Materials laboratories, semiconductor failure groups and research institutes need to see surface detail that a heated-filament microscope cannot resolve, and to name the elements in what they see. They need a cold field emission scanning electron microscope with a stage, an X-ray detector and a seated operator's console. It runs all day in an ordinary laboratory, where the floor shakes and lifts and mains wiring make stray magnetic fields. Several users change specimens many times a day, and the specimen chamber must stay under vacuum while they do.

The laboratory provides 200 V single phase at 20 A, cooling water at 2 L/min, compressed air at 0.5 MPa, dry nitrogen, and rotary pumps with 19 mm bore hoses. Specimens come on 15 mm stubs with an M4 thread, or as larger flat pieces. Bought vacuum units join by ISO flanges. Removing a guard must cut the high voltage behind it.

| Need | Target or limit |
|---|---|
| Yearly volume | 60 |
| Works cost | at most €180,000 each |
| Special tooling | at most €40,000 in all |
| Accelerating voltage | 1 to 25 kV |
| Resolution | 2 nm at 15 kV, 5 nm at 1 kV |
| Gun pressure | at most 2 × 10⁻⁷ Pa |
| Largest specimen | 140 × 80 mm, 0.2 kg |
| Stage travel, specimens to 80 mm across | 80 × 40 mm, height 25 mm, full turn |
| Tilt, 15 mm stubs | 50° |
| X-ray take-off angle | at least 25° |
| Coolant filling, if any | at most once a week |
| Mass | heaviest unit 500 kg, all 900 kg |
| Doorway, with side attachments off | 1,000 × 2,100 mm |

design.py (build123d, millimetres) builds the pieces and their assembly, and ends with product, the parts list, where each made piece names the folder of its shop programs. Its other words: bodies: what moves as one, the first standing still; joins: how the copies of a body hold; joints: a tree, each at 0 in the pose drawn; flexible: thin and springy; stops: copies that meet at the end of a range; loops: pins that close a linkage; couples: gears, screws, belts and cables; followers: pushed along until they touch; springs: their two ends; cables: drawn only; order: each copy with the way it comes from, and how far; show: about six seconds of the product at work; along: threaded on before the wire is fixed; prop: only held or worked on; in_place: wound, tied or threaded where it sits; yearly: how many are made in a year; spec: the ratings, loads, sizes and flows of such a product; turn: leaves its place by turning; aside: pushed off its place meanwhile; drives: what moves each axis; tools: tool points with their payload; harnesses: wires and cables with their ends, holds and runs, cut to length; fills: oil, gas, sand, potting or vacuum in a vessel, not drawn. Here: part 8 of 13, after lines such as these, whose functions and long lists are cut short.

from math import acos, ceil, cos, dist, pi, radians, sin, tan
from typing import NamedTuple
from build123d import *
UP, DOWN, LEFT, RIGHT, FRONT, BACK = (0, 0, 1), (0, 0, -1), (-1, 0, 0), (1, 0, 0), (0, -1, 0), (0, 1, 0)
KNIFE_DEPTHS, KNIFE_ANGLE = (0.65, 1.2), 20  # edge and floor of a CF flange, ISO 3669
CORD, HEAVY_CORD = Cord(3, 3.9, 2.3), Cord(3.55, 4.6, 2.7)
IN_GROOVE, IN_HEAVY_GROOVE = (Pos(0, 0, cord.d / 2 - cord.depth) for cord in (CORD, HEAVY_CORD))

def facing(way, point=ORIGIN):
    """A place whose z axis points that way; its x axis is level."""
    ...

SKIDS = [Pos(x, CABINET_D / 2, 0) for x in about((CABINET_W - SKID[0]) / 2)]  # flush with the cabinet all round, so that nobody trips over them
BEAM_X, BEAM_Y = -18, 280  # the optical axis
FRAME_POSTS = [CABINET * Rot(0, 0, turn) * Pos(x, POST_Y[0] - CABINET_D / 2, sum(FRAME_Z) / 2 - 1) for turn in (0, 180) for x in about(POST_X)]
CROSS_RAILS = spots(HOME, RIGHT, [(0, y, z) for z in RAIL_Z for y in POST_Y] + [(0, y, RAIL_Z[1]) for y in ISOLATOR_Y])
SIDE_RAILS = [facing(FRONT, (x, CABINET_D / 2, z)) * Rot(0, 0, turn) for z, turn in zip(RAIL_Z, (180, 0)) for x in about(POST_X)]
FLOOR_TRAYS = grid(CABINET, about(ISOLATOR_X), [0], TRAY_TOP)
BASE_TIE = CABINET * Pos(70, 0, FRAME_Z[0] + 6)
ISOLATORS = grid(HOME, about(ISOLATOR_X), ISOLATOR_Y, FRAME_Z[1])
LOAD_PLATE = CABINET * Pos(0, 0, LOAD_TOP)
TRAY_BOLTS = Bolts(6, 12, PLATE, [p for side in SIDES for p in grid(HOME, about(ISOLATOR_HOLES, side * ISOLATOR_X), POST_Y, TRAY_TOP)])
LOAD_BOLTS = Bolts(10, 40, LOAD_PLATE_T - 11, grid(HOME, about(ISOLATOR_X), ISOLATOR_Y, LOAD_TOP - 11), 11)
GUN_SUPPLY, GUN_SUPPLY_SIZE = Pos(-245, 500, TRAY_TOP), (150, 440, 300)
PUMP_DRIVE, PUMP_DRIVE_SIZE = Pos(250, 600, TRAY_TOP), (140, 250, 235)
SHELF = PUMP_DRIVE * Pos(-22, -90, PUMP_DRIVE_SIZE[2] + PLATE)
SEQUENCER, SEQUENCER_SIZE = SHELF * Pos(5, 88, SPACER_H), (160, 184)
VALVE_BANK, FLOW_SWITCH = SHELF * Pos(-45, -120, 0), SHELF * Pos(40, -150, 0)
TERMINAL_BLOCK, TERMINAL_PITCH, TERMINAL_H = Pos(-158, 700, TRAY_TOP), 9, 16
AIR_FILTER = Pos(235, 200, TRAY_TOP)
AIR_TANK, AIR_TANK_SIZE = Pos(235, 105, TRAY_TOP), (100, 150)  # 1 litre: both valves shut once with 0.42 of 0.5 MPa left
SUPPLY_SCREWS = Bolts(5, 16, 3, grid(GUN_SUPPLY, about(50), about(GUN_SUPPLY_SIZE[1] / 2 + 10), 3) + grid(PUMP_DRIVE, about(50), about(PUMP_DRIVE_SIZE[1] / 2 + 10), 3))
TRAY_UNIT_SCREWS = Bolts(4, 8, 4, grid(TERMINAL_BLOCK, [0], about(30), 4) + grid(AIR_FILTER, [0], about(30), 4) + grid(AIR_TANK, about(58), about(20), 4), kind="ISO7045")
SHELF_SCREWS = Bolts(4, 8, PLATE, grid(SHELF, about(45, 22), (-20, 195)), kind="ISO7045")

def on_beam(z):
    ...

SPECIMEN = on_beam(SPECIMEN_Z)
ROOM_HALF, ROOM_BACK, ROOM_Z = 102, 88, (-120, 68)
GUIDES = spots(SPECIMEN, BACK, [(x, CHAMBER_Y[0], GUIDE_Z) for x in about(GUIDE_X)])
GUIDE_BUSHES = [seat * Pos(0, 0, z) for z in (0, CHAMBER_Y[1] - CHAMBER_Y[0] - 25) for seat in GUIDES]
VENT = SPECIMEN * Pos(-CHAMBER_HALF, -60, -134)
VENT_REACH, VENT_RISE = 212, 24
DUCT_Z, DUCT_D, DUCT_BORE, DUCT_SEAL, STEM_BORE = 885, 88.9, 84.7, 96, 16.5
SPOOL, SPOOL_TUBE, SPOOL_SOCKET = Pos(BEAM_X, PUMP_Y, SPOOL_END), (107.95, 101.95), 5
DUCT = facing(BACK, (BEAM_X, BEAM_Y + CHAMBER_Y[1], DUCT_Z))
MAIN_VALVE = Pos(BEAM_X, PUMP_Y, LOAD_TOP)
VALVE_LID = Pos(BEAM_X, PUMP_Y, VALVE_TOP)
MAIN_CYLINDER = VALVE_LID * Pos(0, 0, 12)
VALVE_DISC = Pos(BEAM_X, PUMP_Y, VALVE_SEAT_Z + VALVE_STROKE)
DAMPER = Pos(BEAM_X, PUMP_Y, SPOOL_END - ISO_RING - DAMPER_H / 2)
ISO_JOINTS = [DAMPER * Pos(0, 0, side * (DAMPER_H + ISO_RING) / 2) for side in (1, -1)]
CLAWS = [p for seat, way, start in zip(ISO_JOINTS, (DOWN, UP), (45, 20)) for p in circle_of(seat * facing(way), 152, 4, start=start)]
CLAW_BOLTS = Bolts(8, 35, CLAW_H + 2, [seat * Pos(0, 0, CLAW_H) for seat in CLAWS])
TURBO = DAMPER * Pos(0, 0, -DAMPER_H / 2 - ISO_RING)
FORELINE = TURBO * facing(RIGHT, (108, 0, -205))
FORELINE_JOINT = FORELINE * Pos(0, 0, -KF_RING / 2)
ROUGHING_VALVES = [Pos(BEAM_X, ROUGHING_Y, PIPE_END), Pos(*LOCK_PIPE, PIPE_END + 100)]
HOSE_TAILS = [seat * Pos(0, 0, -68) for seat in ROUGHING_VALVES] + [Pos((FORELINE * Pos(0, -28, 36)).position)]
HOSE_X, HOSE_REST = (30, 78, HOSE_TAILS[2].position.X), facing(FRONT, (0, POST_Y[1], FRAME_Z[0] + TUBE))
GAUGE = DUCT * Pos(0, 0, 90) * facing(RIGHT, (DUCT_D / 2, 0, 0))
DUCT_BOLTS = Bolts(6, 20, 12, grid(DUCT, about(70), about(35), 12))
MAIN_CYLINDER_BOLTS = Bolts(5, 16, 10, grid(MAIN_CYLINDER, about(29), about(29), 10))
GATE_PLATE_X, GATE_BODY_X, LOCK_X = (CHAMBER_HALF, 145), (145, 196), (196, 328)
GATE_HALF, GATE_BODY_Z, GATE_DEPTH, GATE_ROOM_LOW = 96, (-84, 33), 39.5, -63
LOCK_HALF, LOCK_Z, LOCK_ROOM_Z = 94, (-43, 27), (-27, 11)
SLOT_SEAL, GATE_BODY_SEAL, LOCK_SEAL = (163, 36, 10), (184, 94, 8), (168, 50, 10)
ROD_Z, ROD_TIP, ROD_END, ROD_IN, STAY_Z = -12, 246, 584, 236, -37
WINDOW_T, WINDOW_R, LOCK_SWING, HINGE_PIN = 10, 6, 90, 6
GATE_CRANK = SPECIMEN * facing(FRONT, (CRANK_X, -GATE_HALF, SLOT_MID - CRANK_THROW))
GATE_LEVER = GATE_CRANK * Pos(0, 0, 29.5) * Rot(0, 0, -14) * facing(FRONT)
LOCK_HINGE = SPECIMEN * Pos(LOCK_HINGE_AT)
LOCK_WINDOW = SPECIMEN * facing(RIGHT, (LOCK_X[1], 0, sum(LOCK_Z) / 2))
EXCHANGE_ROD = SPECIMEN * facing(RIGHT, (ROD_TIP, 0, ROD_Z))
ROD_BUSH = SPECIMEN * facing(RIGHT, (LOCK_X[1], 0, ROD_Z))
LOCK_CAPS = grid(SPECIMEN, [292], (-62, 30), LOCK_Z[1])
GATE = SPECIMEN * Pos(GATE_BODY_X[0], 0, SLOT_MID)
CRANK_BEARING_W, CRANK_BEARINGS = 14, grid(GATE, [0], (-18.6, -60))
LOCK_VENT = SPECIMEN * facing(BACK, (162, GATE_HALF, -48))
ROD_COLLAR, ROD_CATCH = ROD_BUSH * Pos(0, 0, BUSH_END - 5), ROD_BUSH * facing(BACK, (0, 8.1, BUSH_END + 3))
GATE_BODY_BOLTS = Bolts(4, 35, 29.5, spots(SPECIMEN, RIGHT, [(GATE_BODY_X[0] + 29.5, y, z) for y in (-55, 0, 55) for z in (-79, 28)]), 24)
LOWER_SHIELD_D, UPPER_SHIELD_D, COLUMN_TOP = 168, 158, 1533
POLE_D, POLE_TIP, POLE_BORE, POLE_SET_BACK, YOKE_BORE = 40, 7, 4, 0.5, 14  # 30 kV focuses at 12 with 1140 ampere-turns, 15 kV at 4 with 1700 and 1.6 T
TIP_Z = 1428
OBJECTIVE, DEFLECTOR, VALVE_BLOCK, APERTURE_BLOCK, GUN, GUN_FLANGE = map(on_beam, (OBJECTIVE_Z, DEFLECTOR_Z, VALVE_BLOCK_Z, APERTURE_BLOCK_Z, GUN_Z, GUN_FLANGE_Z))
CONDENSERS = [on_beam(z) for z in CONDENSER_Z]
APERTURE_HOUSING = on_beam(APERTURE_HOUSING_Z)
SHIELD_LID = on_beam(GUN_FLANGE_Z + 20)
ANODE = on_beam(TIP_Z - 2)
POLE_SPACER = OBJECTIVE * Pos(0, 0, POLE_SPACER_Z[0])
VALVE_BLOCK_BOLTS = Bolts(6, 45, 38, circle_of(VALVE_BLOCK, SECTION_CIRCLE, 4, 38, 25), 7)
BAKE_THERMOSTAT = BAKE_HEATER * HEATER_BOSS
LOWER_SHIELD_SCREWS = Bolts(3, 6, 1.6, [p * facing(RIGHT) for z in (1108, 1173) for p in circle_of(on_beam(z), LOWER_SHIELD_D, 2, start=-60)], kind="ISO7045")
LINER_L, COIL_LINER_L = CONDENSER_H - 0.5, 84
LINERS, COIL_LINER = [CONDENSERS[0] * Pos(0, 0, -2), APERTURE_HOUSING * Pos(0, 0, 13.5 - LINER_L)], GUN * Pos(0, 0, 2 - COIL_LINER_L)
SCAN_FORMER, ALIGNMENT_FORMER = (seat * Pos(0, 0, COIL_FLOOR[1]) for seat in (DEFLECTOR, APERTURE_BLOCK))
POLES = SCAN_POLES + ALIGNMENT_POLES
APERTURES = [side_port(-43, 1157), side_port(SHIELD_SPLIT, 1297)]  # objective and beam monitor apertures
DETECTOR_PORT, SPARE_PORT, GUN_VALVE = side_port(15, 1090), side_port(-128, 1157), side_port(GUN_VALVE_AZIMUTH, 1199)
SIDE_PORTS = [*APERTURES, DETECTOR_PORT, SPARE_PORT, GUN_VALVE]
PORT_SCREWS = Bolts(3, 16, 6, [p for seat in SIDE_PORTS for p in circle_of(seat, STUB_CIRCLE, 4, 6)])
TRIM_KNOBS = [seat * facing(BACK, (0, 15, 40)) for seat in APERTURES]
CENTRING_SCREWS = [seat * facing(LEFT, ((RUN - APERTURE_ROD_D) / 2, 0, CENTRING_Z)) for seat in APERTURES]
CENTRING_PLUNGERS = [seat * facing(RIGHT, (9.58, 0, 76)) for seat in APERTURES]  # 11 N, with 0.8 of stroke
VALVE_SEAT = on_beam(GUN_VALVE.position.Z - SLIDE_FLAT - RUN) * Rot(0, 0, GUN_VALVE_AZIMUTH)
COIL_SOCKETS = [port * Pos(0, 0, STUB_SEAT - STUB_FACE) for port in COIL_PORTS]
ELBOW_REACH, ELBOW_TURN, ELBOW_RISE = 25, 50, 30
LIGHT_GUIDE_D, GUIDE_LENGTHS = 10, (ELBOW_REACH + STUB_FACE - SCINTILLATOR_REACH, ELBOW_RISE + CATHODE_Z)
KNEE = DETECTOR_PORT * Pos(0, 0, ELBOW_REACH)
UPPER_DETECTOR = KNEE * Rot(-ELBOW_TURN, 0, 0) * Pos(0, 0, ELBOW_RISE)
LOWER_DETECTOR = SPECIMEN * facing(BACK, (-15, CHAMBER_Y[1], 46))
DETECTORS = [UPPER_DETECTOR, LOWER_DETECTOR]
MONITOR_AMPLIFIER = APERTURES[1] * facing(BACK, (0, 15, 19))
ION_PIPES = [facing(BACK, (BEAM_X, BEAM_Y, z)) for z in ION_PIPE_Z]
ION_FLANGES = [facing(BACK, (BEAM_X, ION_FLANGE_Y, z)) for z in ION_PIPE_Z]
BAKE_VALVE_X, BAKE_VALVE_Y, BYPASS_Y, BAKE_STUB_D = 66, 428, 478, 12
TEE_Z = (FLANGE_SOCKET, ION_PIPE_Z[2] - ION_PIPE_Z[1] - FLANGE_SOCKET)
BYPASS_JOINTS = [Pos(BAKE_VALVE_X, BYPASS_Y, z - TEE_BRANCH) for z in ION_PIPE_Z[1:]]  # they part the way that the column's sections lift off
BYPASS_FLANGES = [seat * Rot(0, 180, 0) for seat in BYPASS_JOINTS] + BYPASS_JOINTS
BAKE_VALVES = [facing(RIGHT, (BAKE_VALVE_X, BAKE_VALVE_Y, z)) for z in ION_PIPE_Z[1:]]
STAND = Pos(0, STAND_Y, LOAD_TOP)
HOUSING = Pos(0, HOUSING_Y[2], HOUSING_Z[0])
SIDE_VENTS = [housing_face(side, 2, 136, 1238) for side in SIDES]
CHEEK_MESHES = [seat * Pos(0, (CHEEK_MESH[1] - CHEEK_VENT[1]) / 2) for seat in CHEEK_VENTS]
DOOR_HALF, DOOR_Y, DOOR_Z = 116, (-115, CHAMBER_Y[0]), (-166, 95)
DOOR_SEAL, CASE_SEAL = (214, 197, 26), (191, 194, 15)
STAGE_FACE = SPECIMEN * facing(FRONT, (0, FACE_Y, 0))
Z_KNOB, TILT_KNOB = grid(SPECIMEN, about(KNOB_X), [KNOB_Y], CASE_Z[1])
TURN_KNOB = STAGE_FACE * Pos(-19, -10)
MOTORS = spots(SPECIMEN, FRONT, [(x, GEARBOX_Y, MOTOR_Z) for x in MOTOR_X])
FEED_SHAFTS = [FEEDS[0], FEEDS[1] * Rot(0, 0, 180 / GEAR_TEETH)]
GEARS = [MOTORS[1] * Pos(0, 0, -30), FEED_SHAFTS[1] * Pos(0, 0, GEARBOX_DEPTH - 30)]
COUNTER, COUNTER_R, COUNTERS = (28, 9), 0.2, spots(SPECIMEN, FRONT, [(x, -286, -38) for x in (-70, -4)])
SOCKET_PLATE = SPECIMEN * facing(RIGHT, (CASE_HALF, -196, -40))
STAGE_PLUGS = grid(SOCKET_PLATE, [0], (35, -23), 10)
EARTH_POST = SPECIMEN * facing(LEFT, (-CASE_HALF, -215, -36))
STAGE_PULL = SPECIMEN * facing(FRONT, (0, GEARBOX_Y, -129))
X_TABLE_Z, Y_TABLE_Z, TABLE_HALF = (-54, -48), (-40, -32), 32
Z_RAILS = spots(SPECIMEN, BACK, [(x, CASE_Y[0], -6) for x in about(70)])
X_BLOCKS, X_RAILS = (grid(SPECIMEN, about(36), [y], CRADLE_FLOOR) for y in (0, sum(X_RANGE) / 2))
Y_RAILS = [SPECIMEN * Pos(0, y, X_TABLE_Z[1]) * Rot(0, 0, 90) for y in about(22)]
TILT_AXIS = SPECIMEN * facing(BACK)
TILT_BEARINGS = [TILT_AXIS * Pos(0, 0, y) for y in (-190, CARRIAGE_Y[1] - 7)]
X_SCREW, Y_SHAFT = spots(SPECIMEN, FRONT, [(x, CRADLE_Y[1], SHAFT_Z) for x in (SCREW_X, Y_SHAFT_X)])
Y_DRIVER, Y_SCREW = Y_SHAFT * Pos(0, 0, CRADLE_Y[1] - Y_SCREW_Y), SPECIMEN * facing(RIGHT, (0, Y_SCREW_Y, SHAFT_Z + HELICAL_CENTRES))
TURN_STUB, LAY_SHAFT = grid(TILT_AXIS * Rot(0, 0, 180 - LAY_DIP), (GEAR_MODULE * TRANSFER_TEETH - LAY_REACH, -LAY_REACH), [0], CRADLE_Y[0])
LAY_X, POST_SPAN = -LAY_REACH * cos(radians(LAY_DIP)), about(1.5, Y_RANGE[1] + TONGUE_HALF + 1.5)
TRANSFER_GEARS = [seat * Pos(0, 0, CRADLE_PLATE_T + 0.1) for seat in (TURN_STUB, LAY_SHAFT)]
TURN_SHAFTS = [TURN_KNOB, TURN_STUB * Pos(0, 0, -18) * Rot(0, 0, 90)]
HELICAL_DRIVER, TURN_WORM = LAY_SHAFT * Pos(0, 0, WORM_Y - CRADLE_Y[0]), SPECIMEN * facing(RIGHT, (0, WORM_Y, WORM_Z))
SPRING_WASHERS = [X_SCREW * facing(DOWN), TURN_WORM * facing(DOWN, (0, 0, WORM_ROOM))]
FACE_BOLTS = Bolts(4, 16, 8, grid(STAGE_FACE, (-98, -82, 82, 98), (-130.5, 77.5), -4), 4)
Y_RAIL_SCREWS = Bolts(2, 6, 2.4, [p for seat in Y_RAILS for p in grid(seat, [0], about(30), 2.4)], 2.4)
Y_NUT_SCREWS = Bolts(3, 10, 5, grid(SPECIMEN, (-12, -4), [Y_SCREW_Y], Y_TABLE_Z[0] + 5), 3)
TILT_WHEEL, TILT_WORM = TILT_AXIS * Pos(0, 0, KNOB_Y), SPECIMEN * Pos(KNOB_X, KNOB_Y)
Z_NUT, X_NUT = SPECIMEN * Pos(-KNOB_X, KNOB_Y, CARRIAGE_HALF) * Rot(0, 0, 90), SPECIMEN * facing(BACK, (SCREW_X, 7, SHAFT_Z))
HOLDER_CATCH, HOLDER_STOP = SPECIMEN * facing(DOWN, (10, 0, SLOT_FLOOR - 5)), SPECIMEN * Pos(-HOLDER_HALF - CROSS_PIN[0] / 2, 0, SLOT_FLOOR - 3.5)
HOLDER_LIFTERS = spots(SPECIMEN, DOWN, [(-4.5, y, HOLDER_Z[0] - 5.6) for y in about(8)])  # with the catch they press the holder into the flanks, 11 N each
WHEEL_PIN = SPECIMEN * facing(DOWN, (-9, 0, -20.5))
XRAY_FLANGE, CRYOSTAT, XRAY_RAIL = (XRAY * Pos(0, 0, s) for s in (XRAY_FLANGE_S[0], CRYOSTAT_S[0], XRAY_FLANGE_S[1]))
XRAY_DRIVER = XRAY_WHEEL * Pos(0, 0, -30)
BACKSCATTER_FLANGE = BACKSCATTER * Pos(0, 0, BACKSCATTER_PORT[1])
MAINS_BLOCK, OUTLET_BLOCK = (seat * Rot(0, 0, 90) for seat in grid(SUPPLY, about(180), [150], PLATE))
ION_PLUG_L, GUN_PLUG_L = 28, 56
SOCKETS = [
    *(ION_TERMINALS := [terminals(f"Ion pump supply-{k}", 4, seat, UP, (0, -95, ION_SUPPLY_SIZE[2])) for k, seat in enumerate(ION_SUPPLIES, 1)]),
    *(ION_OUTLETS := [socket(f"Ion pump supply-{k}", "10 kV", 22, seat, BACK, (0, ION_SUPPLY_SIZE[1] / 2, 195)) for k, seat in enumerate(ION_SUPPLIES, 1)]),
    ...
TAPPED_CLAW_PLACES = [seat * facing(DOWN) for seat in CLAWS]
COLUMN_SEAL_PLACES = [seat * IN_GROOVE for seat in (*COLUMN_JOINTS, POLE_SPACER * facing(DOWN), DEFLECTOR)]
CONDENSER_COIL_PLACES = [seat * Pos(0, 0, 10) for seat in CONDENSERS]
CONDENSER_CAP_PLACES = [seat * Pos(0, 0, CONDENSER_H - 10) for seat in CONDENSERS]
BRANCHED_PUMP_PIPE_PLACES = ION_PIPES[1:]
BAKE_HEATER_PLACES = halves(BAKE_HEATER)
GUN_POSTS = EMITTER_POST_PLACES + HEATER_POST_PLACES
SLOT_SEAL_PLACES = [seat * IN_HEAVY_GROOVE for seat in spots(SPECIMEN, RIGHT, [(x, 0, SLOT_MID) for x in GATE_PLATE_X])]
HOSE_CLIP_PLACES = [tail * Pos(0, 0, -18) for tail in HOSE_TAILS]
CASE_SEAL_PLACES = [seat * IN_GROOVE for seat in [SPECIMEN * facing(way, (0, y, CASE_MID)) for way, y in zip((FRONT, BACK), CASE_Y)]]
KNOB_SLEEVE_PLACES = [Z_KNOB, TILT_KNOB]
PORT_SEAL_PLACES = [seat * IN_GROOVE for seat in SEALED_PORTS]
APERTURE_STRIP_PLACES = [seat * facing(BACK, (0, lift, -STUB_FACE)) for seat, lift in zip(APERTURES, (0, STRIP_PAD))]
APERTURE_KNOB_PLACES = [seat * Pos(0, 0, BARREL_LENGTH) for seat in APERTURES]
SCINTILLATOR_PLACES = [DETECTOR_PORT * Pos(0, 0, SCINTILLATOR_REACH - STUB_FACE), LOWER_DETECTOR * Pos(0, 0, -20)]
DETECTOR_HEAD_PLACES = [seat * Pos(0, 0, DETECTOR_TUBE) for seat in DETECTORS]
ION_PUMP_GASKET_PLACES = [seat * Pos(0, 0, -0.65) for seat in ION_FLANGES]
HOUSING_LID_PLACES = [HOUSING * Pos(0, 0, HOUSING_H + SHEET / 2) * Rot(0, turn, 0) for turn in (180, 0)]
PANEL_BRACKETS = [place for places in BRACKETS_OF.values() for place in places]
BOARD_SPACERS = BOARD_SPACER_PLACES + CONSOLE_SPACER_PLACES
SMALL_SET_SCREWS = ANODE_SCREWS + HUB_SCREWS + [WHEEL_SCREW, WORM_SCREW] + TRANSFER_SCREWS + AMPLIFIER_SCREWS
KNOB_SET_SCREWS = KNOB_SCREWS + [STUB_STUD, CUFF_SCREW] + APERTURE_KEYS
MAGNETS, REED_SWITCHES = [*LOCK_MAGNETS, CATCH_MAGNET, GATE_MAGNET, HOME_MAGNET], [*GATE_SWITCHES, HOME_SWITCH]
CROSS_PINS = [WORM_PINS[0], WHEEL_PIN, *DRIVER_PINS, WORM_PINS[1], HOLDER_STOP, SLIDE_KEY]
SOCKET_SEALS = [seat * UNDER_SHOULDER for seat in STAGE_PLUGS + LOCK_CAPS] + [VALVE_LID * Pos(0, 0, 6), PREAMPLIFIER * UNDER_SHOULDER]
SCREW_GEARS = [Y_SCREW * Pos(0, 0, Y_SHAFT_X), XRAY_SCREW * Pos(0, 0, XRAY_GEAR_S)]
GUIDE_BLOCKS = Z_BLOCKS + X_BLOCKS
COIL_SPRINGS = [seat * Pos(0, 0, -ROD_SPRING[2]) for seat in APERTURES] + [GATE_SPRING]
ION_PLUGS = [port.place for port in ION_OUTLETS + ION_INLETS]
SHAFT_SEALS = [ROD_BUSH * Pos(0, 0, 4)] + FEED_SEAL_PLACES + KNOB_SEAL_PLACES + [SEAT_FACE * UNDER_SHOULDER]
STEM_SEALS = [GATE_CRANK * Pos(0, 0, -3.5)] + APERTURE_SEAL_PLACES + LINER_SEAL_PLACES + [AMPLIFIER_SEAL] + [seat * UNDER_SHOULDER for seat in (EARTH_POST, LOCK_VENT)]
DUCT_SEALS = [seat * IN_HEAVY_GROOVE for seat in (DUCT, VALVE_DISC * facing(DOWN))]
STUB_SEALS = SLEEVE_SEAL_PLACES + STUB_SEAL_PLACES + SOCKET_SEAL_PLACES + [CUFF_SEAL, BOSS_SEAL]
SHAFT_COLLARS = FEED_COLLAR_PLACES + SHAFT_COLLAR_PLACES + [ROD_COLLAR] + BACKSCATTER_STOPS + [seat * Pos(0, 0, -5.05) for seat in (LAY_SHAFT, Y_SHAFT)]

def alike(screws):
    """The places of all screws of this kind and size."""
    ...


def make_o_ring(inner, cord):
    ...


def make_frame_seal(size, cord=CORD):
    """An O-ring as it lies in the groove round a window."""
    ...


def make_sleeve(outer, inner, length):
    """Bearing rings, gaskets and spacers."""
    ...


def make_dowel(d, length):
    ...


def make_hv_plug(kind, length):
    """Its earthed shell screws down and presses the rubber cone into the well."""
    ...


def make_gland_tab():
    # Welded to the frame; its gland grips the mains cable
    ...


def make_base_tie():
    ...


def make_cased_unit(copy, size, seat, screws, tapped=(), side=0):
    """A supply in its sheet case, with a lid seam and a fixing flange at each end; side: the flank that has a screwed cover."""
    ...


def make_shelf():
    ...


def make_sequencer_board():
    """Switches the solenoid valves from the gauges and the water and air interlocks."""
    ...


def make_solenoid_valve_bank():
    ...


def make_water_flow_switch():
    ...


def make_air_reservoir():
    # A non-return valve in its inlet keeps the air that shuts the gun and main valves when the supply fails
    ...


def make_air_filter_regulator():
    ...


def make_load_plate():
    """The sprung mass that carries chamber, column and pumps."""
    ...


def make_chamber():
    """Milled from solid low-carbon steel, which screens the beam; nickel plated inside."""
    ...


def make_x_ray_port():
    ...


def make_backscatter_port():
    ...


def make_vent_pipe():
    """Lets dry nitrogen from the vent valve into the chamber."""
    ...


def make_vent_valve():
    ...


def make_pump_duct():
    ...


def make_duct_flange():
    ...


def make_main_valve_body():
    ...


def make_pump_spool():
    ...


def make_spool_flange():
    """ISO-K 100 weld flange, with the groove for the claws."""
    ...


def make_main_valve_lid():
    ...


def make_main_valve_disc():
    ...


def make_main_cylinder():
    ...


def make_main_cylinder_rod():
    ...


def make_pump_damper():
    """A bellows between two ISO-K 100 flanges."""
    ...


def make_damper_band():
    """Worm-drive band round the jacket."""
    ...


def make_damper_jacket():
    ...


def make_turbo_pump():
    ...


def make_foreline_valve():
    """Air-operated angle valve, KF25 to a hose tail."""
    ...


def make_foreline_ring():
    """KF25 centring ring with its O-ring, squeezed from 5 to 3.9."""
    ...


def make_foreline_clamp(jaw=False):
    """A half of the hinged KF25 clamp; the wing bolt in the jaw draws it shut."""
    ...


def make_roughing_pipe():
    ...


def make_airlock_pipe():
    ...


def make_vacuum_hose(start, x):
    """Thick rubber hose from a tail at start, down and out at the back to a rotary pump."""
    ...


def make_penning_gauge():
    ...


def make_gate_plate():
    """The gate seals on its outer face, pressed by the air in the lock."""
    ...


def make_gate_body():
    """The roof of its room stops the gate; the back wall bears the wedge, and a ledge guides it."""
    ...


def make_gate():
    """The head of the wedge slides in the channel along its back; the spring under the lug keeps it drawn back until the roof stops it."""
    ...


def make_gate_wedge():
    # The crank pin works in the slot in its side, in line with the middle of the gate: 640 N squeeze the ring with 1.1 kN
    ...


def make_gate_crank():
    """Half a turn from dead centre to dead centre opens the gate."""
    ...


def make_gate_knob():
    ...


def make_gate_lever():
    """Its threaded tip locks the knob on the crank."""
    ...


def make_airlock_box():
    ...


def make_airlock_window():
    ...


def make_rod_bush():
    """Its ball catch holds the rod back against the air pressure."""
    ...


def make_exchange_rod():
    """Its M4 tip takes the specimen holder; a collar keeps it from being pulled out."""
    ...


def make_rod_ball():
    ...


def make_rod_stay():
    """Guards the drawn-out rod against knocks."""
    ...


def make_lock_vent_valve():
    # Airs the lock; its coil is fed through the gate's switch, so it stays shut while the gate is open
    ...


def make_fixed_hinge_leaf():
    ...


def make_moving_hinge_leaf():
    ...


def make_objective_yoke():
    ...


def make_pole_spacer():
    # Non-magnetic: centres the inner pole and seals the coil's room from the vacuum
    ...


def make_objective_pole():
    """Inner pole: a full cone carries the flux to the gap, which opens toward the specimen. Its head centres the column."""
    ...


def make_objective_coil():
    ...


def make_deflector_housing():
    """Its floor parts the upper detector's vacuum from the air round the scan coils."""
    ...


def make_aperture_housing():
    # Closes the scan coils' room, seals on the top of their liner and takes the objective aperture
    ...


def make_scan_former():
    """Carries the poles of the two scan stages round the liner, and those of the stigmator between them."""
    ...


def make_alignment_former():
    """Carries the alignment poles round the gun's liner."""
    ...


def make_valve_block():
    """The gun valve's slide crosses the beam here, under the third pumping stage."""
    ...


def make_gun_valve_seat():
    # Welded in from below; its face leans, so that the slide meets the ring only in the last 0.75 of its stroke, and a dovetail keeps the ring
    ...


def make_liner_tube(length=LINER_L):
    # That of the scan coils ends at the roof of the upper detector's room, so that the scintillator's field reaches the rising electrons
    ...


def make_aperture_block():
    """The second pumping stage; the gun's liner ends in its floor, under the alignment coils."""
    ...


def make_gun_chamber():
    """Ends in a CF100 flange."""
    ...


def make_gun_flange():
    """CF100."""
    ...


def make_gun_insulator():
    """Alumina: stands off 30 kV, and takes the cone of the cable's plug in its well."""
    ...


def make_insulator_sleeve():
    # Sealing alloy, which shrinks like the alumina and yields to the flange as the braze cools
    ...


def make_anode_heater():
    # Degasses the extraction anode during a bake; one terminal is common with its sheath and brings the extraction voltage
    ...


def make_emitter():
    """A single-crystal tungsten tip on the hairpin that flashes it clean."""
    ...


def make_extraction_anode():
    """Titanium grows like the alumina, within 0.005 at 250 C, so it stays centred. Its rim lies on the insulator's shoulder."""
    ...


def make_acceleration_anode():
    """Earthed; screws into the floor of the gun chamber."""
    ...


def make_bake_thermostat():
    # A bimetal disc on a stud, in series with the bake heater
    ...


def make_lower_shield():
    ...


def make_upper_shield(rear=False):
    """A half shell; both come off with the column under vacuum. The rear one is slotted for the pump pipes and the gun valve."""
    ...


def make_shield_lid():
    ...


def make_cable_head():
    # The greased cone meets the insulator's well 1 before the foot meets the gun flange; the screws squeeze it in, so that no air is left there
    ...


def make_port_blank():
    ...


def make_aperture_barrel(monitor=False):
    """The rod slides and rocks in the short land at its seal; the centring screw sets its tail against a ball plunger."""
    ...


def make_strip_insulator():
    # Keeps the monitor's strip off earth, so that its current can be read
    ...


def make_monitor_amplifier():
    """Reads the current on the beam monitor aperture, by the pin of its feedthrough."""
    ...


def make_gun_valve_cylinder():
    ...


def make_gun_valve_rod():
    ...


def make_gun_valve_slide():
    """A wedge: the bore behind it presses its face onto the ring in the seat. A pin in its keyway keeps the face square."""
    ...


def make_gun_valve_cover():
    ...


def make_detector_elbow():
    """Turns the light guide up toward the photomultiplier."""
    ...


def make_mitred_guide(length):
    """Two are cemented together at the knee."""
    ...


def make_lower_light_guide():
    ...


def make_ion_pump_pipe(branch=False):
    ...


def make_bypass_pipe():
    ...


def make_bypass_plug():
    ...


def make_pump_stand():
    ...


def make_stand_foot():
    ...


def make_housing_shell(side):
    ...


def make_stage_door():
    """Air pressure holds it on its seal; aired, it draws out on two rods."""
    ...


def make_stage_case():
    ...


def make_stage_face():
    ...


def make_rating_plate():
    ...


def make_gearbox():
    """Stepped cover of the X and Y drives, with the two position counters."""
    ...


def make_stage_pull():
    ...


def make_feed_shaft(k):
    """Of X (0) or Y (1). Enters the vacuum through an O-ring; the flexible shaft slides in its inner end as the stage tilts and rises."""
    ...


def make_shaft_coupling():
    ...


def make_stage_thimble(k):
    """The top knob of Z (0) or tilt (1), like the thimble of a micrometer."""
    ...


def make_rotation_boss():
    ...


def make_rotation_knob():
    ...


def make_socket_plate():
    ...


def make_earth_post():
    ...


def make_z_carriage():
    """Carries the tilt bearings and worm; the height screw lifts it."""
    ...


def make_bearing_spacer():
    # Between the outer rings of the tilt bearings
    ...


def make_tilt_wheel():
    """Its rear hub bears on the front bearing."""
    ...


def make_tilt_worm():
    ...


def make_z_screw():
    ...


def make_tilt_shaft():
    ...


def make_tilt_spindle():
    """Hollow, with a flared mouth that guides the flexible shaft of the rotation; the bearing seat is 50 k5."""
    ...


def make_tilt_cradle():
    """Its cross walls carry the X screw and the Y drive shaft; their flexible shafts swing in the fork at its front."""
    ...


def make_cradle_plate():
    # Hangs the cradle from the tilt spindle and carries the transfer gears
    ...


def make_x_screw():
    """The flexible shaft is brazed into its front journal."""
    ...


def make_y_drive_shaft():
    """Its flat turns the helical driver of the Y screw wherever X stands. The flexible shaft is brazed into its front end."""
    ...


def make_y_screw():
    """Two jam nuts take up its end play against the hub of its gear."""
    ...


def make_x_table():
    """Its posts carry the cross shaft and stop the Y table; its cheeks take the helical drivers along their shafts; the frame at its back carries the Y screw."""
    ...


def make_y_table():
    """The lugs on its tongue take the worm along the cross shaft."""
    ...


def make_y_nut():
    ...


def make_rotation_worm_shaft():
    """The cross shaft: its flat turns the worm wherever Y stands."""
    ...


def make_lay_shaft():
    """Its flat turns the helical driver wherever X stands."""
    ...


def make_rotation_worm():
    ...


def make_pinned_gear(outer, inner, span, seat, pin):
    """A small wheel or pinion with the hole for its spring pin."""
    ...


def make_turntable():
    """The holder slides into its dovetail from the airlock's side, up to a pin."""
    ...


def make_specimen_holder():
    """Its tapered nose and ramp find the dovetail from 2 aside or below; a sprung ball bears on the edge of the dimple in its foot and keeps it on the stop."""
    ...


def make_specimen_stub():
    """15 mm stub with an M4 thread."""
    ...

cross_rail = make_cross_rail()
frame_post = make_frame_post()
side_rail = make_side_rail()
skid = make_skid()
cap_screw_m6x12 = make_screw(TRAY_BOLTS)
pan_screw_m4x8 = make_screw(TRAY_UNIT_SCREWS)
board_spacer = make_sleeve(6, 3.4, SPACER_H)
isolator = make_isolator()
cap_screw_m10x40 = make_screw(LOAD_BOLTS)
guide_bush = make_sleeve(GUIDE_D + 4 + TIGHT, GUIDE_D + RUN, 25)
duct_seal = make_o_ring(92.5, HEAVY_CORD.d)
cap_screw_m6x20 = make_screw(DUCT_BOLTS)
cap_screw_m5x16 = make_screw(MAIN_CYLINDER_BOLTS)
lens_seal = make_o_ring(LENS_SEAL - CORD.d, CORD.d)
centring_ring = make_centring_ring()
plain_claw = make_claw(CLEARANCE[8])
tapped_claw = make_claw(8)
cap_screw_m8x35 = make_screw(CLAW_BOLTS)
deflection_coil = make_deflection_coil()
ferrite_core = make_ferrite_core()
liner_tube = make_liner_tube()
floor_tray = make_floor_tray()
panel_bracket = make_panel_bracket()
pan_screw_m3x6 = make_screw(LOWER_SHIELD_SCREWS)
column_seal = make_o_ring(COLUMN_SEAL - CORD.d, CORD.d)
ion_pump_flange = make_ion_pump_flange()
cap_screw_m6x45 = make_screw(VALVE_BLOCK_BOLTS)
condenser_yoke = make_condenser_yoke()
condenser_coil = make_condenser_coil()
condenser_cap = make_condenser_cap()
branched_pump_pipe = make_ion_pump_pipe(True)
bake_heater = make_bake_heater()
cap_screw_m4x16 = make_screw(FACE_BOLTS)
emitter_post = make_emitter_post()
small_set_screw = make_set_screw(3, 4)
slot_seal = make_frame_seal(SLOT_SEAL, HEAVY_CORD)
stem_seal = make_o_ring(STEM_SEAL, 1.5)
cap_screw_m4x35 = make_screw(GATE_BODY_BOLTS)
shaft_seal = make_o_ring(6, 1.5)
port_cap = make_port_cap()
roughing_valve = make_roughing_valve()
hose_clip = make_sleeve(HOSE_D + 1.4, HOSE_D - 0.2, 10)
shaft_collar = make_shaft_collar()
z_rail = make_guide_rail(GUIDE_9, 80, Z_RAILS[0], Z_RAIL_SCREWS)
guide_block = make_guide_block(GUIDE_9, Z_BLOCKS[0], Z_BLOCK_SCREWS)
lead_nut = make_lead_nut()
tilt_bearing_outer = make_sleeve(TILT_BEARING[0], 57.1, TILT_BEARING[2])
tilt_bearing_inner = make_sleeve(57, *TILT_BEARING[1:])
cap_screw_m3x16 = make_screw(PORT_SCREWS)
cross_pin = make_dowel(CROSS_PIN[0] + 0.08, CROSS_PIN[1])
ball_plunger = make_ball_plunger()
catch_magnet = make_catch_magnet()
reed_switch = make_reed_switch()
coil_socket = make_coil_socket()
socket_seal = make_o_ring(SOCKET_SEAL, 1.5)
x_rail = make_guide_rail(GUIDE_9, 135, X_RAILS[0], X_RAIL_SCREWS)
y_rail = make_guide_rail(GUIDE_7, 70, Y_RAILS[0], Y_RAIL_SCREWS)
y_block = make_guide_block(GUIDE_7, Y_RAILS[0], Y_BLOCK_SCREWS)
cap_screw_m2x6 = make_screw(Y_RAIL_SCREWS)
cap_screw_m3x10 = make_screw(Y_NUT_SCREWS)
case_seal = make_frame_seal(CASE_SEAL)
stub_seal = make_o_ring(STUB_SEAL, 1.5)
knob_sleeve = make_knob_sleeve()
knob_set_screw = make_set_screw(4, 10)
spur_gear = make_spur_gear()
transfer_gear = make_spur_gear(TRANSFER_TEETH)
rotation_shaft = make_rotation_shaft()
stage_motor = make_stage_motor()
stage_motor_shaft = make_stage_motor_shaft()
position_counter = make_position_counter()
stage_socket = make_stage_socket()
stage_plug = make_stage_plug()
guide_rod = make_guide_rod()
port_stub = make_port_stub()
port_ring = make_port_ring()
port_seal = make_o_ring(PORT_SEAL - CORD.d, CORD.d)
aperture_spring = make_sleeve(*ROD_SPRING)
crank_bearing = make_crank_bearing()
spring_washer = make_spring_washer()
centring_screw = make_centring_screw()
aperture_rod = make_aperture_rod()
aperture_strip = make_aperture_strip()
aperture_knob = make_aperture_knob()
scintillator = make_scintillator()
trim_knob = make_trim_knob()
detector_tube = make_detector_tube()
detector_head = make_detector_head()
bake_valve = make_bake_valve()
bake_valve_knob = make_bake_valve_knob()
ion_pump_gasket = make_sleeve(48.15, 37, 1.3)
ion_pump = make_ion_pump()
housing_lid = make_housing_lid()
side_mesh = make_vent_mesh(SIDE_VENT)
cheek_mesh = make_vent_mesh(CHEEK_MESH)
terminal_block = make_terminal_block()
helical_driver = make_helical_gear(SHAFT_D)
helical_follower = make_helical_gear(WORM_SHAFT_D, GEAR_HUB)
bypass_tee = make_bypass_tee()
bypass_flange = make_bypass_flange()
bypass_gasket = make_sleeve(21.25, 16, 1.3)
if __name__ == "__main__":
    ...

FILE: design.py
    ion_pump_plug = make_hv_plug("10 kV", ION_PLUG_L)
    gland_tab = make_gland_tab()
    assembly = Compound(children=[
        *[place * cross_rail for place in CROSS_RAILS],  # Cross rail
        *[place * frame_post for place in FRAME_POSTS],  # Frame post
        *[place * side_rail for place in SIDE_RAILS],  # Side rail
        BASE_TIE * make_base_tie(),  # Base tie-1
        *[place * skid for place in SKIDS],  # Skid
        *[place * floor_tray for place in FLOOR_TRAYS],  # Floor tray
        *[place * panel_bracket for place in PANEL_BRACKETS],  # Panel bracket
        *[place * cap_screw_m6x12 for place in alike(TRAY_BOLTS)],  # Cap screw M6x12
        GUN_SUPPLY * make_cased_unit("Gun supply-1", GUN_SUPPLY_SIZE, GUN_SUPPLY, SUPPLY_SCREWS, side=1),  # Gun supply-1
        PUMP_DRIVE * make_cased_unit("Turbo pump drive-1", PUMP_DRIVE_SIZE, PUMP_DRIVE, SUPPLY_SCREWS, [SHELF_SCREWS], side=-1),  # Turbo pump drive-1
        *[place * terminal_block for place in (TERMINAL_BLOCK, MAINS_BLOCK, OUTLET_BLOCK)],  # Terminal block
        AIR_FILTER * make_air_filter_regulator(),  # Air filter regulator-1
        AIR_TANK * make_air_reservoir(),  # Air reservoir-1
        *[place * pan_screw_m4x8 for place in alike(TRAY_UNIT_SCREWS)],  # Pan screw M4x8

        SHELF * make_shelf(),  # Shelf-1
        *[place * board_spacer for place in BOARD_SPACERS],  # Board spacer
        SEQUENCER * make_sequencer_board(),  # Sequencer board-1
        VALVE_BANK * make_solenoid_valve_bank(),  # Solenoid valve bank-1
        FLOW_SWITCH * make_water_flow_switch(),  # Water flow switch-1
        *[place * isolator for place in ISOLATORS],  # Isolator
        LOAD_PLATE * make_load_plate(),  # Load plate-1
        *[place * cap_screw_m10x40 for place in alike(LOAD_BOLTS)],  # Cap screw M10x40
        SPECIMEN * make_chamber(),  # Chamber-1
        XRAY_FLANGE * make_x_ray_port(),  # X ray port-1
        BACKSCATTER_FLANGE * make_backscatter_port(),  # Backscatter port-1
        VENT * make_vent_pipe(),  # Vent pipe-1
        *[place * guide_bush for place in GUIDE_BUSHES],  # Guide bush
        VENT * Pos(-VENT_REACH, 0, VENT_RISE) * make_vent_valve(),  # Vent valve-1
        *[place * duct_seal for place in DUCT_SEALS],  # Duct seal
        MAIN_VALVE * make_main_valve_body(),  # Main valve body-1
        SPOOL * make_pump_spool(),  # Pump spool-1
        SPOOL * make_spool_flange(),  # Spool flange-1
        DUCT * make_pump_duct(),  # Pump duct-1
        DUCT * make_duct_flange(),  # Duct flange-1
        ROUGHING_VALVES[0] * make_roughing_pipe(),  # Roughing pipe-1
        GAUGE * make_penning_gauge(),  # Penning gauge-1
        *[place * cap_screw_m6x20 for place in alike(DUCT_BOLTS)],  # Cap screw M6x20
        *[seat * IN_GROOVE * lens_seal for seat in (VALVE_LID, OBJECTIVE)],  # Lens seal
        VALVE_LID * make_main_valve_lid(),  # Main valve lid-1
        MAIN_CYLINDER * make_main_cylinder(),  # Main cylinder-1
        VALVE_DISC * make_main_cylinder_rod(),  # Main cylinder rod-1
        *[place * cap_screw_m5x16 for place in alike(MAIN_CYLINDER_BOLTS)],  # Cap screw M5x16
        VALVE_DISC * make_main_valve_disc(),  # Main valve disc-1
        *[place * centring_ring for place in ISO_JOINTS],  # Centring ring
        DAMPER * make_pump_damper(),  # Pump damper-1
        DAMPER * make_damper_jacket(),  # Damper jacket-1
        DAMPER * make_damper_band(),  # Damper band-1
        *[place * plain_claw for place in CLAWS],  # Plain claw
        *[place * tapped_claw for place in TAPPED_CLAW_PLACES],  # Tapped claw
        *[place * cap_screw_m8x35 for place in alike(CLAW_BOLTS)],  # Cap screw M8x35
        TURBO * make_turbo_pump(),  # Turbo pump-1
        FORELINE * make_foreline_valve(),  # Foreline valve-1
        FORELINE_JOINT * Rot(180, 0, 0) * make_foreline_clamp(),  # Foreline clamp-1
        FORELINE_JOINT * make_foreline_clamp(jaw=True),  # Foreline clamp jaw-1
        FORELINE_JOINT * make_foreline_ring(),  # Foreline ring-1
        OBJECTIVE * make_objective_yoke(),  # Objective yoke-1
        POLE_SPACER * make_pole_spacer(),  # Pole spacer-1
        OBJECTIVE * make_objective_pole(),  # Objective pole-1
        DEFLECTOR * Pos(0, 0, -52) * make_objective_coil(),  # Objective coil-1
        DEFLECTOR * make_deflector_housing(),  # Deflector housing-1
        APERTURE_HOUSING * make_aperture_housing(),  # Aperture housing-1
        SCAN_FORMER * make_scan_former(),  # Scan former-1
        ALIGNMENT_FORMER * make_alignment_former(),  # Alignment former-1
        *[place * ferrite_core for place in POLES],  # Ferrite core
        *[place * deflection_coil for place in POLES],  # Deflection coil
        OBJECTIVE * make_lower_shield(),  # Lower shield-1
        *[place * pan_screw_m3x6 for place in alike(LOWER_SHIELD_SCREWS)],  # Pan screw M3x6
        *[place * column_seal for place in COLUMN_SEAL_PLACES],  # Column seal
        VALVE_BLOCK * make_valve_block(),  # Valve block-1
        VALVE_SEAT * make_gun_valve_seat(),  # Gun valve seat-1
        ION_PIPES[0] * make_ion_pump_pipe(),  # Ion pump pipe-1
        *[place * ion_pump_flange for place in ION_FLANGES],  # Ion pump flange
        *[place * cap_screw_m6x45 for place in alike(VALVE_BLOCK_BOLTS)],  # Cap screw M6x45
        *[place * condenser_yoke for place in CONDENSERS],  # Condenser yoke
        *[place * condenser_coil for place in CONDENSER_COIL_PLACES],  # Condenser coil
        *[place * condenser_cap for place in CONDENSER_CAP_PLACES],  # Condenser cap
        *[place * liner_tube for place in LINERS],  # Liner tube
        COIL_LINER * make_liner_tube(COIL_LINER_L),  # Coil liner-1
        APERTURE_BLOCK * make_aperture_block(),  # Aperture block-1
        *[place * branched_pump_pipe for place in BRANCHED_PUMP_PIPE_PLACES],  # Branched pump pipe
        GUN * make_gun_chamber(),  # Gun chamber-1
        GUN * Pos(0, 0, 8) * make_acceleration_anode(),  # Acceleration anode-1
        *[place * bake_heater for place in BAKE_HEATER_PLACES],  # Bake heater
        BAKE_THERMOSTAT * make_bake_thermostat(),  # Bake thermostat-1
        *[place * cap_screw_m4x16 for place in alike(FACE_BOLTS)],  # Cap screw M4x16
        GUN_FLANGE * Pos(0, 0, -0.65) * make_sleeve(120.45, 101.8, 1.3),  # Gun gasket-1
        GUN_FLANGE * make_gun_flange(),  # Gun flange-1
        GUN_FLANGE * make_gun_insulator(),  # Gun insulator-1
        GUN_FLANGE * make_insulator_sleeve(),  # Insulator sleeve-1
        *[place * emitter_post for place in GUN_POSTS],  # Emitter post
        ANODE * make_anode_heater(),  # Anode heater-1
        on_beam(TIP_Z) * make_emitter(),  # Emitter-1
        ANODE * make_extraction_anode(),  # Extraction anode-1
        *[place * small_set_screw for place in SMALL_SET_SCREWS],  # Small set screw
        SHIELD_LID * make_shield_lid(),  # Shield lid-1
        VALVE_BLOCK * make_upper_shield(),  # Upper shield-1
        VALVE_BLOCK * make_upper_shield(rear=True),  # Rear upper shield-1
        on_beam(COLUMN_TOP) * make_cable_head(),  # Cable head-1
        GUN_OUTLET.place * make_hv_plug("30 kV", GUN_PLUG_L),  # Gun plug-1
        *[place * ion_pump_plug for place in ION_PLUGS],  # Ion pump plug
        *[place * slot_seal for place in SLOT_SEAL_PLACES],  # Slot seal
        SPECIMEN * make_gate_plate(),  # Gate plate-1
        SPECIMEN * facing(RIGHT, (GATE_PLATE_X[1], 0, sum(GATE_BODY_Z) / 2)) * IN_GROOVE * make_frame_seal(GATE_BODY_SEAL),  # Gate body seal-1
        SPECIMEN * make_gate_body(),  # Gate body-1
        ROUGHING_VALVES[1] * make_airlock_pipe(),  # Airlock pipe-1
        *[place * stem_seal for place in STEM_SEALS],  # Stem seal
        GATE_CRANK * make_gate_crank(),  # Gate crank-1
        GATE * make_gate(),  # Gate-1
        GATE * make_gate_wedge(),  # Gate wedge-1
        *[place * crank_bearing for place in CRANK_BEARINGS],  # Crank bearing
        *[place * catch_magnet for place in MAGNETS],  # Catch magnet
        *[place * reed_switch for place in REED_SWITCHES],  # Reed switch
        GATE_CRANK * make_gate_knob(),  # Gate knob-1
        GATE_LEVER * make_gate_lever(),  # Gate lever-1
        *[place * cap_screw_m4x35 for place in alike(GATE_BODY_BOLTS)],  # Cap screw M4x35
        SPECIMEN * facing(RIGHT, (GATE_BODY_X[1], 0, sum(LOCK_Z) / 2)) * IN_HEAVY_GROOVE * make_frame_seal(LOCK_SEAL, HEAVY_CORD),  # Airlock seal-1
        LOCK_HINGE * make_fixed_hinge_leaf(),  # Fixed hinge leaf-1
        SPECIMEN * make_airlock_box(),  # Airlock box-1
        LOCK_WINDOW * make_airlock_window(),  # Airlock window-1
        ROD_BUSH * make_rod_bush(),  # Rod bush-1
        *[place * shaft_seal for place in SHAFT_SEALS],  # Shaft seal
        EXCHANGE_ROD * make_exchange_rod(),  # Exchange rod-1
        EXCHANGE_ROD * Pos(0, 0, ROD_END - ROD_TIP) * make_rod_ball(),  # Rod ball-1
        SPECIMEN * facing(RIGHT, (LOCK_X[1], 0, STAY_Z)) * make_rod_stay(),  # Rod stay-1
        *[place * port_cap for place in LOCK_CAPS],  # Port cap
        *[place * socket_seal for place in SOCKET_SEALS],  # Socket seal
        LOCK_VENT * make_lock_vent_valve(),  # Lock vent valve-1
        LOCK_HINGE * make_moving_hinge_leaf(),  # Moving hinge leaf-1
        LOCK_HINGE * Pos(0, 0, -30) * make_dowel(HINGE_PIN, 60),  # Hinge pin-1
        *[place * roughing_valve for place in ROUGHING_VALVES],  # Roughing valve
        *[place * hose_clip for place in HOSE_CLIP_PLACES],  # Hose clip
        HOSE_TAILS[0] * make_vacuum_hose(HOSE_TAILS[0], HOSE_X[0]),  # Roughing hose-1
        HOSE_TAILS[1] * make_vacuum_hose(HOSE_TAILS[1], HOSE_X[1]),  # Airlock hose-1
        HOSE_TAILS[2] * make_vacuum_hose(HOSE_TAILS[2], HOSE_X[2]),  # Foreline hose-1
        STAGE_FACE * make_stage_face(),  # Stage face-1
        FEED_SHAFTS[0] * make_feed_shaft(0),  # X feed shaft-1
        FEED_SHAFTS[1] * make_feed_shaft(1),  # Y feed shaft-1
        *[place * shaft_collar for place in SHAFT_COLLARS],  # Shaft collar
        *[place * z_rail for place in Z_RAILS],  # Z rail
        *[place * guide_block for place in GUIDE_BLOCKS],  # Guide block
        SPECIMEN * make_z_carriage(),  # Z carriage-1
        *[place * lead_nut for place in (Z_NUT, X_NUT)],  # Lead nut
        *[place * tilt_bearing_outer for place in TILT_BEARINGS],  # Tilt bearing outer
        *[place * tilt_bearing_inner for place in TILT_BEARINGS],  # Tilt bearing inner
        TILT_AXIS * make_tilt_spindle(),  # Tilt spindle-1
        TILT_WHEEL * make_tilt_wheel(),  # Tilt wheel-1
        TILT_BEARINGS[0] * make_bearing_spacer(),  # Bearing spacer-1
        *[place * cap_screw_m3x16 for place in alike(PORT_SCREWS)],  # Cap screw M3x16
        SPECIMEN * make_tilt_cradle(),  # Tilt cradle-1
        SPECIMEN * make_cradle_plate(),  # Cradle plate-1
        *[place * x_rail for place in X_RAILS],  # X rail
        SPECIMEN * make_x_table(),  # X table-1
        X_SCREW * make_x_screw(),  # X screw-1
        Y_SHAFT * make_y_drive_shaft(),  # Y drive shaft-1
        Y_SCREW * make_y_screw(),  # Y screw-1
        *[place * y_rail for place in Y_RAILS],  # Y rail
        *[place * y_block for place in Y_RAILS],  # Y block
        *[place * cap_screw_m2x6 for place in alike(Y_RAIL_SCREWS)],  # Cap screw M2x6
        SPECIMEN * make_y_table(),  # Y table-1
        SPECIMEN * make_y_nut(),  # Y nut-1
        *[place * cap_screw_m3x10 for place in alike(Y_NUT_SCREWS)],  # Cap screw M3x10
        SPECIMEN * Pos(0, 0, Y_TABLE_Z[1] - 5) * make_sleeve(16, 10.7, 5),  # Turntable bearing outer-1
        SPECIMEN * Pos(0, 0, Y_TABLE_Z[1] - 5) * make_sleeve(10.6, 8, 5),  # Turntable bearing inner-1
        TURN_WORM * make_rotation_worm(),  # Rotation worm-1
        *[place * spring_washer for place in SPRING_WASHERS],  # Spring washer
        *[place * transfer_gear for place in TRANSFER_GEARS],  # Transfer gear
        LAY_SHAFT * make_lay_shaft(),  # Lay shaft-1
        *[place * helical_driver for place in (HELICAL_DRIVER, Y_DRIVER, XRAY_DRIVER)],  # Helical driver
        *[place * helical_follower for place in (TURN_WORM * Pos(0, 0, LAY_X), *SCREW_GEARS)],  # Helical follower
        *[place * cross_pin for place in CROSS_PINS],  # Cross pin
        TURN_WORM * make_rotation_worm_shaft(),  # Rotation worm shaft-1
        SPECIMEN * make_turntable(),  # Turntable-1
        SPECIMEN * make_specimen_holder(),  # Specimen holder-1
        *[place * ball_plunger for place in (HOLDER_CATCH, ROD_CATCH, *CENTRING_PLUNGERS, *HOLDER_LIFTERS)],  # Holder plunger
        SPECIMEN * make_specimen_stub(),  # Specimen stub-1
        SPECIMEN * make_pinned_gear(30, 10, (-30.5, -24.5), SPECIMEN, WHEEL_PIN),  # Rotation wheel-1
        TILT_WORM * make_tilt_worm(),  # Tilt worm-1
        SPECIMEN * make_stage_case(),  # Stage case-1
        *[place * case_seal for place in CASE_SEAL_PLACES],  # Case seal
        SPECIMEN * make_stage_door(),  # Stage door-1
        SPECIMEN * facing(BACK, (0, DOOR_Y[1], sum(ROOM_Z) / 2)) * IN_HEAVY_GROOVE * make_frame_seal(DOOR_SEAL, HEAVY_CORD),  # Door seal-1
        Z_KNOB * make_z_screw(),  # Z screw-1
        TILT_KNOB * make_tilt_shaft(),  # Tilt shaft-1
        *[place * stub_seal for place in STUB_SEALS],  # Stub seal
        POLE_SPACER * Pos(0, 0, 4) * make_o_ring(POLE_D, 1.5),  # Pole seal-1
        *[place * knob_sleeve for place in KNOB_SLEEVE_PLACES],  # Knob sleeve
        Z_KNOB * make_stage_thimble(0),  # Z thimble-1
        TILT_KNOB * make_stage_thimble(1),  # Tilt thimble-1
        TURN_KNOB * make_rotation_boss(),  # Rotation boss-1
        *[place * rotation_shaft for place in TURN_SHAFTS],  # Rotation shaft
        TURN_KNOB * make_rotation_knob(),  # Rotation knob-1
        *[place * knob_set_screw for place in KNOB_SET_SCREWS],  # Knob set screw
        *[place * spur_gear for place in GEARS],  # Spur gear

        MOTORS[0] * make_shaft_coupling(),  # Shaft coupling-1
        SPECIMEN * make_gearbox(),  # Gearbox-1
        *[place * stage_motor for place in MOTORS],  # Stage motor
        *[place * stage_motor_shaft for place in MOTORS],  # Stage motor shaft
        *[place * position_counter for place in COUNTERS],  # Position counter
        STAGE_PULL * make_stage_pull(),  # Stage pull-1
        STAGE_FACE * Pos(81, 46) * make_rating_plate(),  # Rating plate-1
        SOCKET_PLATE * make_socket_plate(),  # Socket plate-1
        *[place * stage_socket for place in STAGE_PLUGS],  # Stage socket
        *[place * stage_plug for place in STAGE_PLUGS],  # Stage plug
        EARTH_POST * make_earth_post(),  # Earth post-1
        *[place * guide_rod for place in GUIDES],  # Guide rod
        *[place * port_stub for place in SIDE_PORTS],  # Port stub
        *[place * port_ring for place in SIDE_PORTS],  # Port ring
        *[place * coil_socket for place in COIL_SOCKETS],  # Coil socket
        *[place * port_seal for place in PORT_SEAL_PLACES],  # Port seal
        SPARE_PORT * make_port_blank(),  # Port blank-1
        APERTURES[0] * make_aperture_barrel(),  # Aperture barrel-1
        APERTURES[1] * make_aperture_barrel(monitor=True),  # Monitor barrel-1
        *[place * aperture_rod for place in APERTURES],  # Aperture rod
        *[place * aperture_strip for place in APERTURE_STRIP_PLACES],  # Aperture strip
        *[place * aperture_knob for place in APERTURE_KNOB_PLACES],  # Aperture knob
        APERTURE_STRIP_PLACES[1] * make_strip_insulator(),  # Strip insulator-1
        *[place * aperture_spring for place in COIL_SPRINGS],  # Aperture spring
        *[place * centring_screw for place in CENTRING_SCREWS],  # Centring screw
        GUN_VALVE * make_gun_valve_cylinder(),  # Gun valve cylinder-1
        GUN_VALVE * make_gun_valve_rod(),  # Gun valve rod-1
        GUN_VALVE * make_gun_valve_slide(),  # Gun valve slide-1
        DETECTOR_PORT * make_detector_elbow(),  # Detector elbow-1
        KNEE * Rot(0, 180, 0) * make_mitred_guide(GUIDE_LENGTHS[0]),  # Inner light guide-1
        UPPER_DETECTOR * Pos(0, 0, -ELBOW_RISE) * make_mitred_guide(GUIDE_LENGTHS[1]),  # Upper light guide-1
        *[place * scintillator for place in SCINTILLATOR_PLACES],  # Scintillator
        GUN_VALVE * make_gun_valve_cover(),  # Gun valve cover-1
        *[place * trim_knob for place in TRIM_KNOBS],  # Trim knob
        MONITOR_AMPLIFIER * make_monitor_amplifier(),  # Monitor amplifier-1
        *[place * detector_tube for place in DETECTORS],  # Detector tube
        LOWER_DETECTOR * make_lower_light_guide(),  # Lower light guide-1
        *[place * detector_head for place in DETECTOR_HEAD_PLACES],  # Detector head
        Pos(BEAM_X, BYPASS_Y, DUCT_Z) * make_bypass_pipe(),  # Bypass pipe-1
        BYPASS_JOINTS[1] * Pos(0, 0, TEE_Z[1]) * make_bypass_plug(),  # Bypass plug-1
        *[place * bypass_tee for place in BYPASS_JOINTS],  # Bypass tee
        *[place * bypass_flange for place in BYPASS_FLANGES],  # Bypass flange
        *[place * Pos(0, 0, -KNIFE_DEPTHS[0]) * bypass_gasket for place in BYPASS_JOINTS],  # Bypass gasket
        *[place * bake_valve for place in BAKE_VALVES],  # Bake valve
        *[place * bake_valve_knob for place in BAKE_VALVES],  # Bake valve knob
        *[place * ion_pump_gasket for place in ION_PUMP_GASKET_PLACES],  # Ion pump gasket
        *[place * ion_pump for place in ION_FLANGES],  # Ion pump
        STAND * make_stand_foot(),  # Stand foot-1
        STAND * make_pump_stand(),  # Pump stand-1
        HOUSING * make_housing_shell(-1),  # Left housing shell-1
        *[place * housing_lid for place in HOUSING_LID_PLACES],  # Housing lid
        *[place * side_mesh for place in SIDE_VENTS],  # Side mesh
        *[place * cheek_mesh for place in CHEEK_MESHES],  # Cheek mesh
        HOUSING * make_housing_shell(1),  # Right housing shell-1
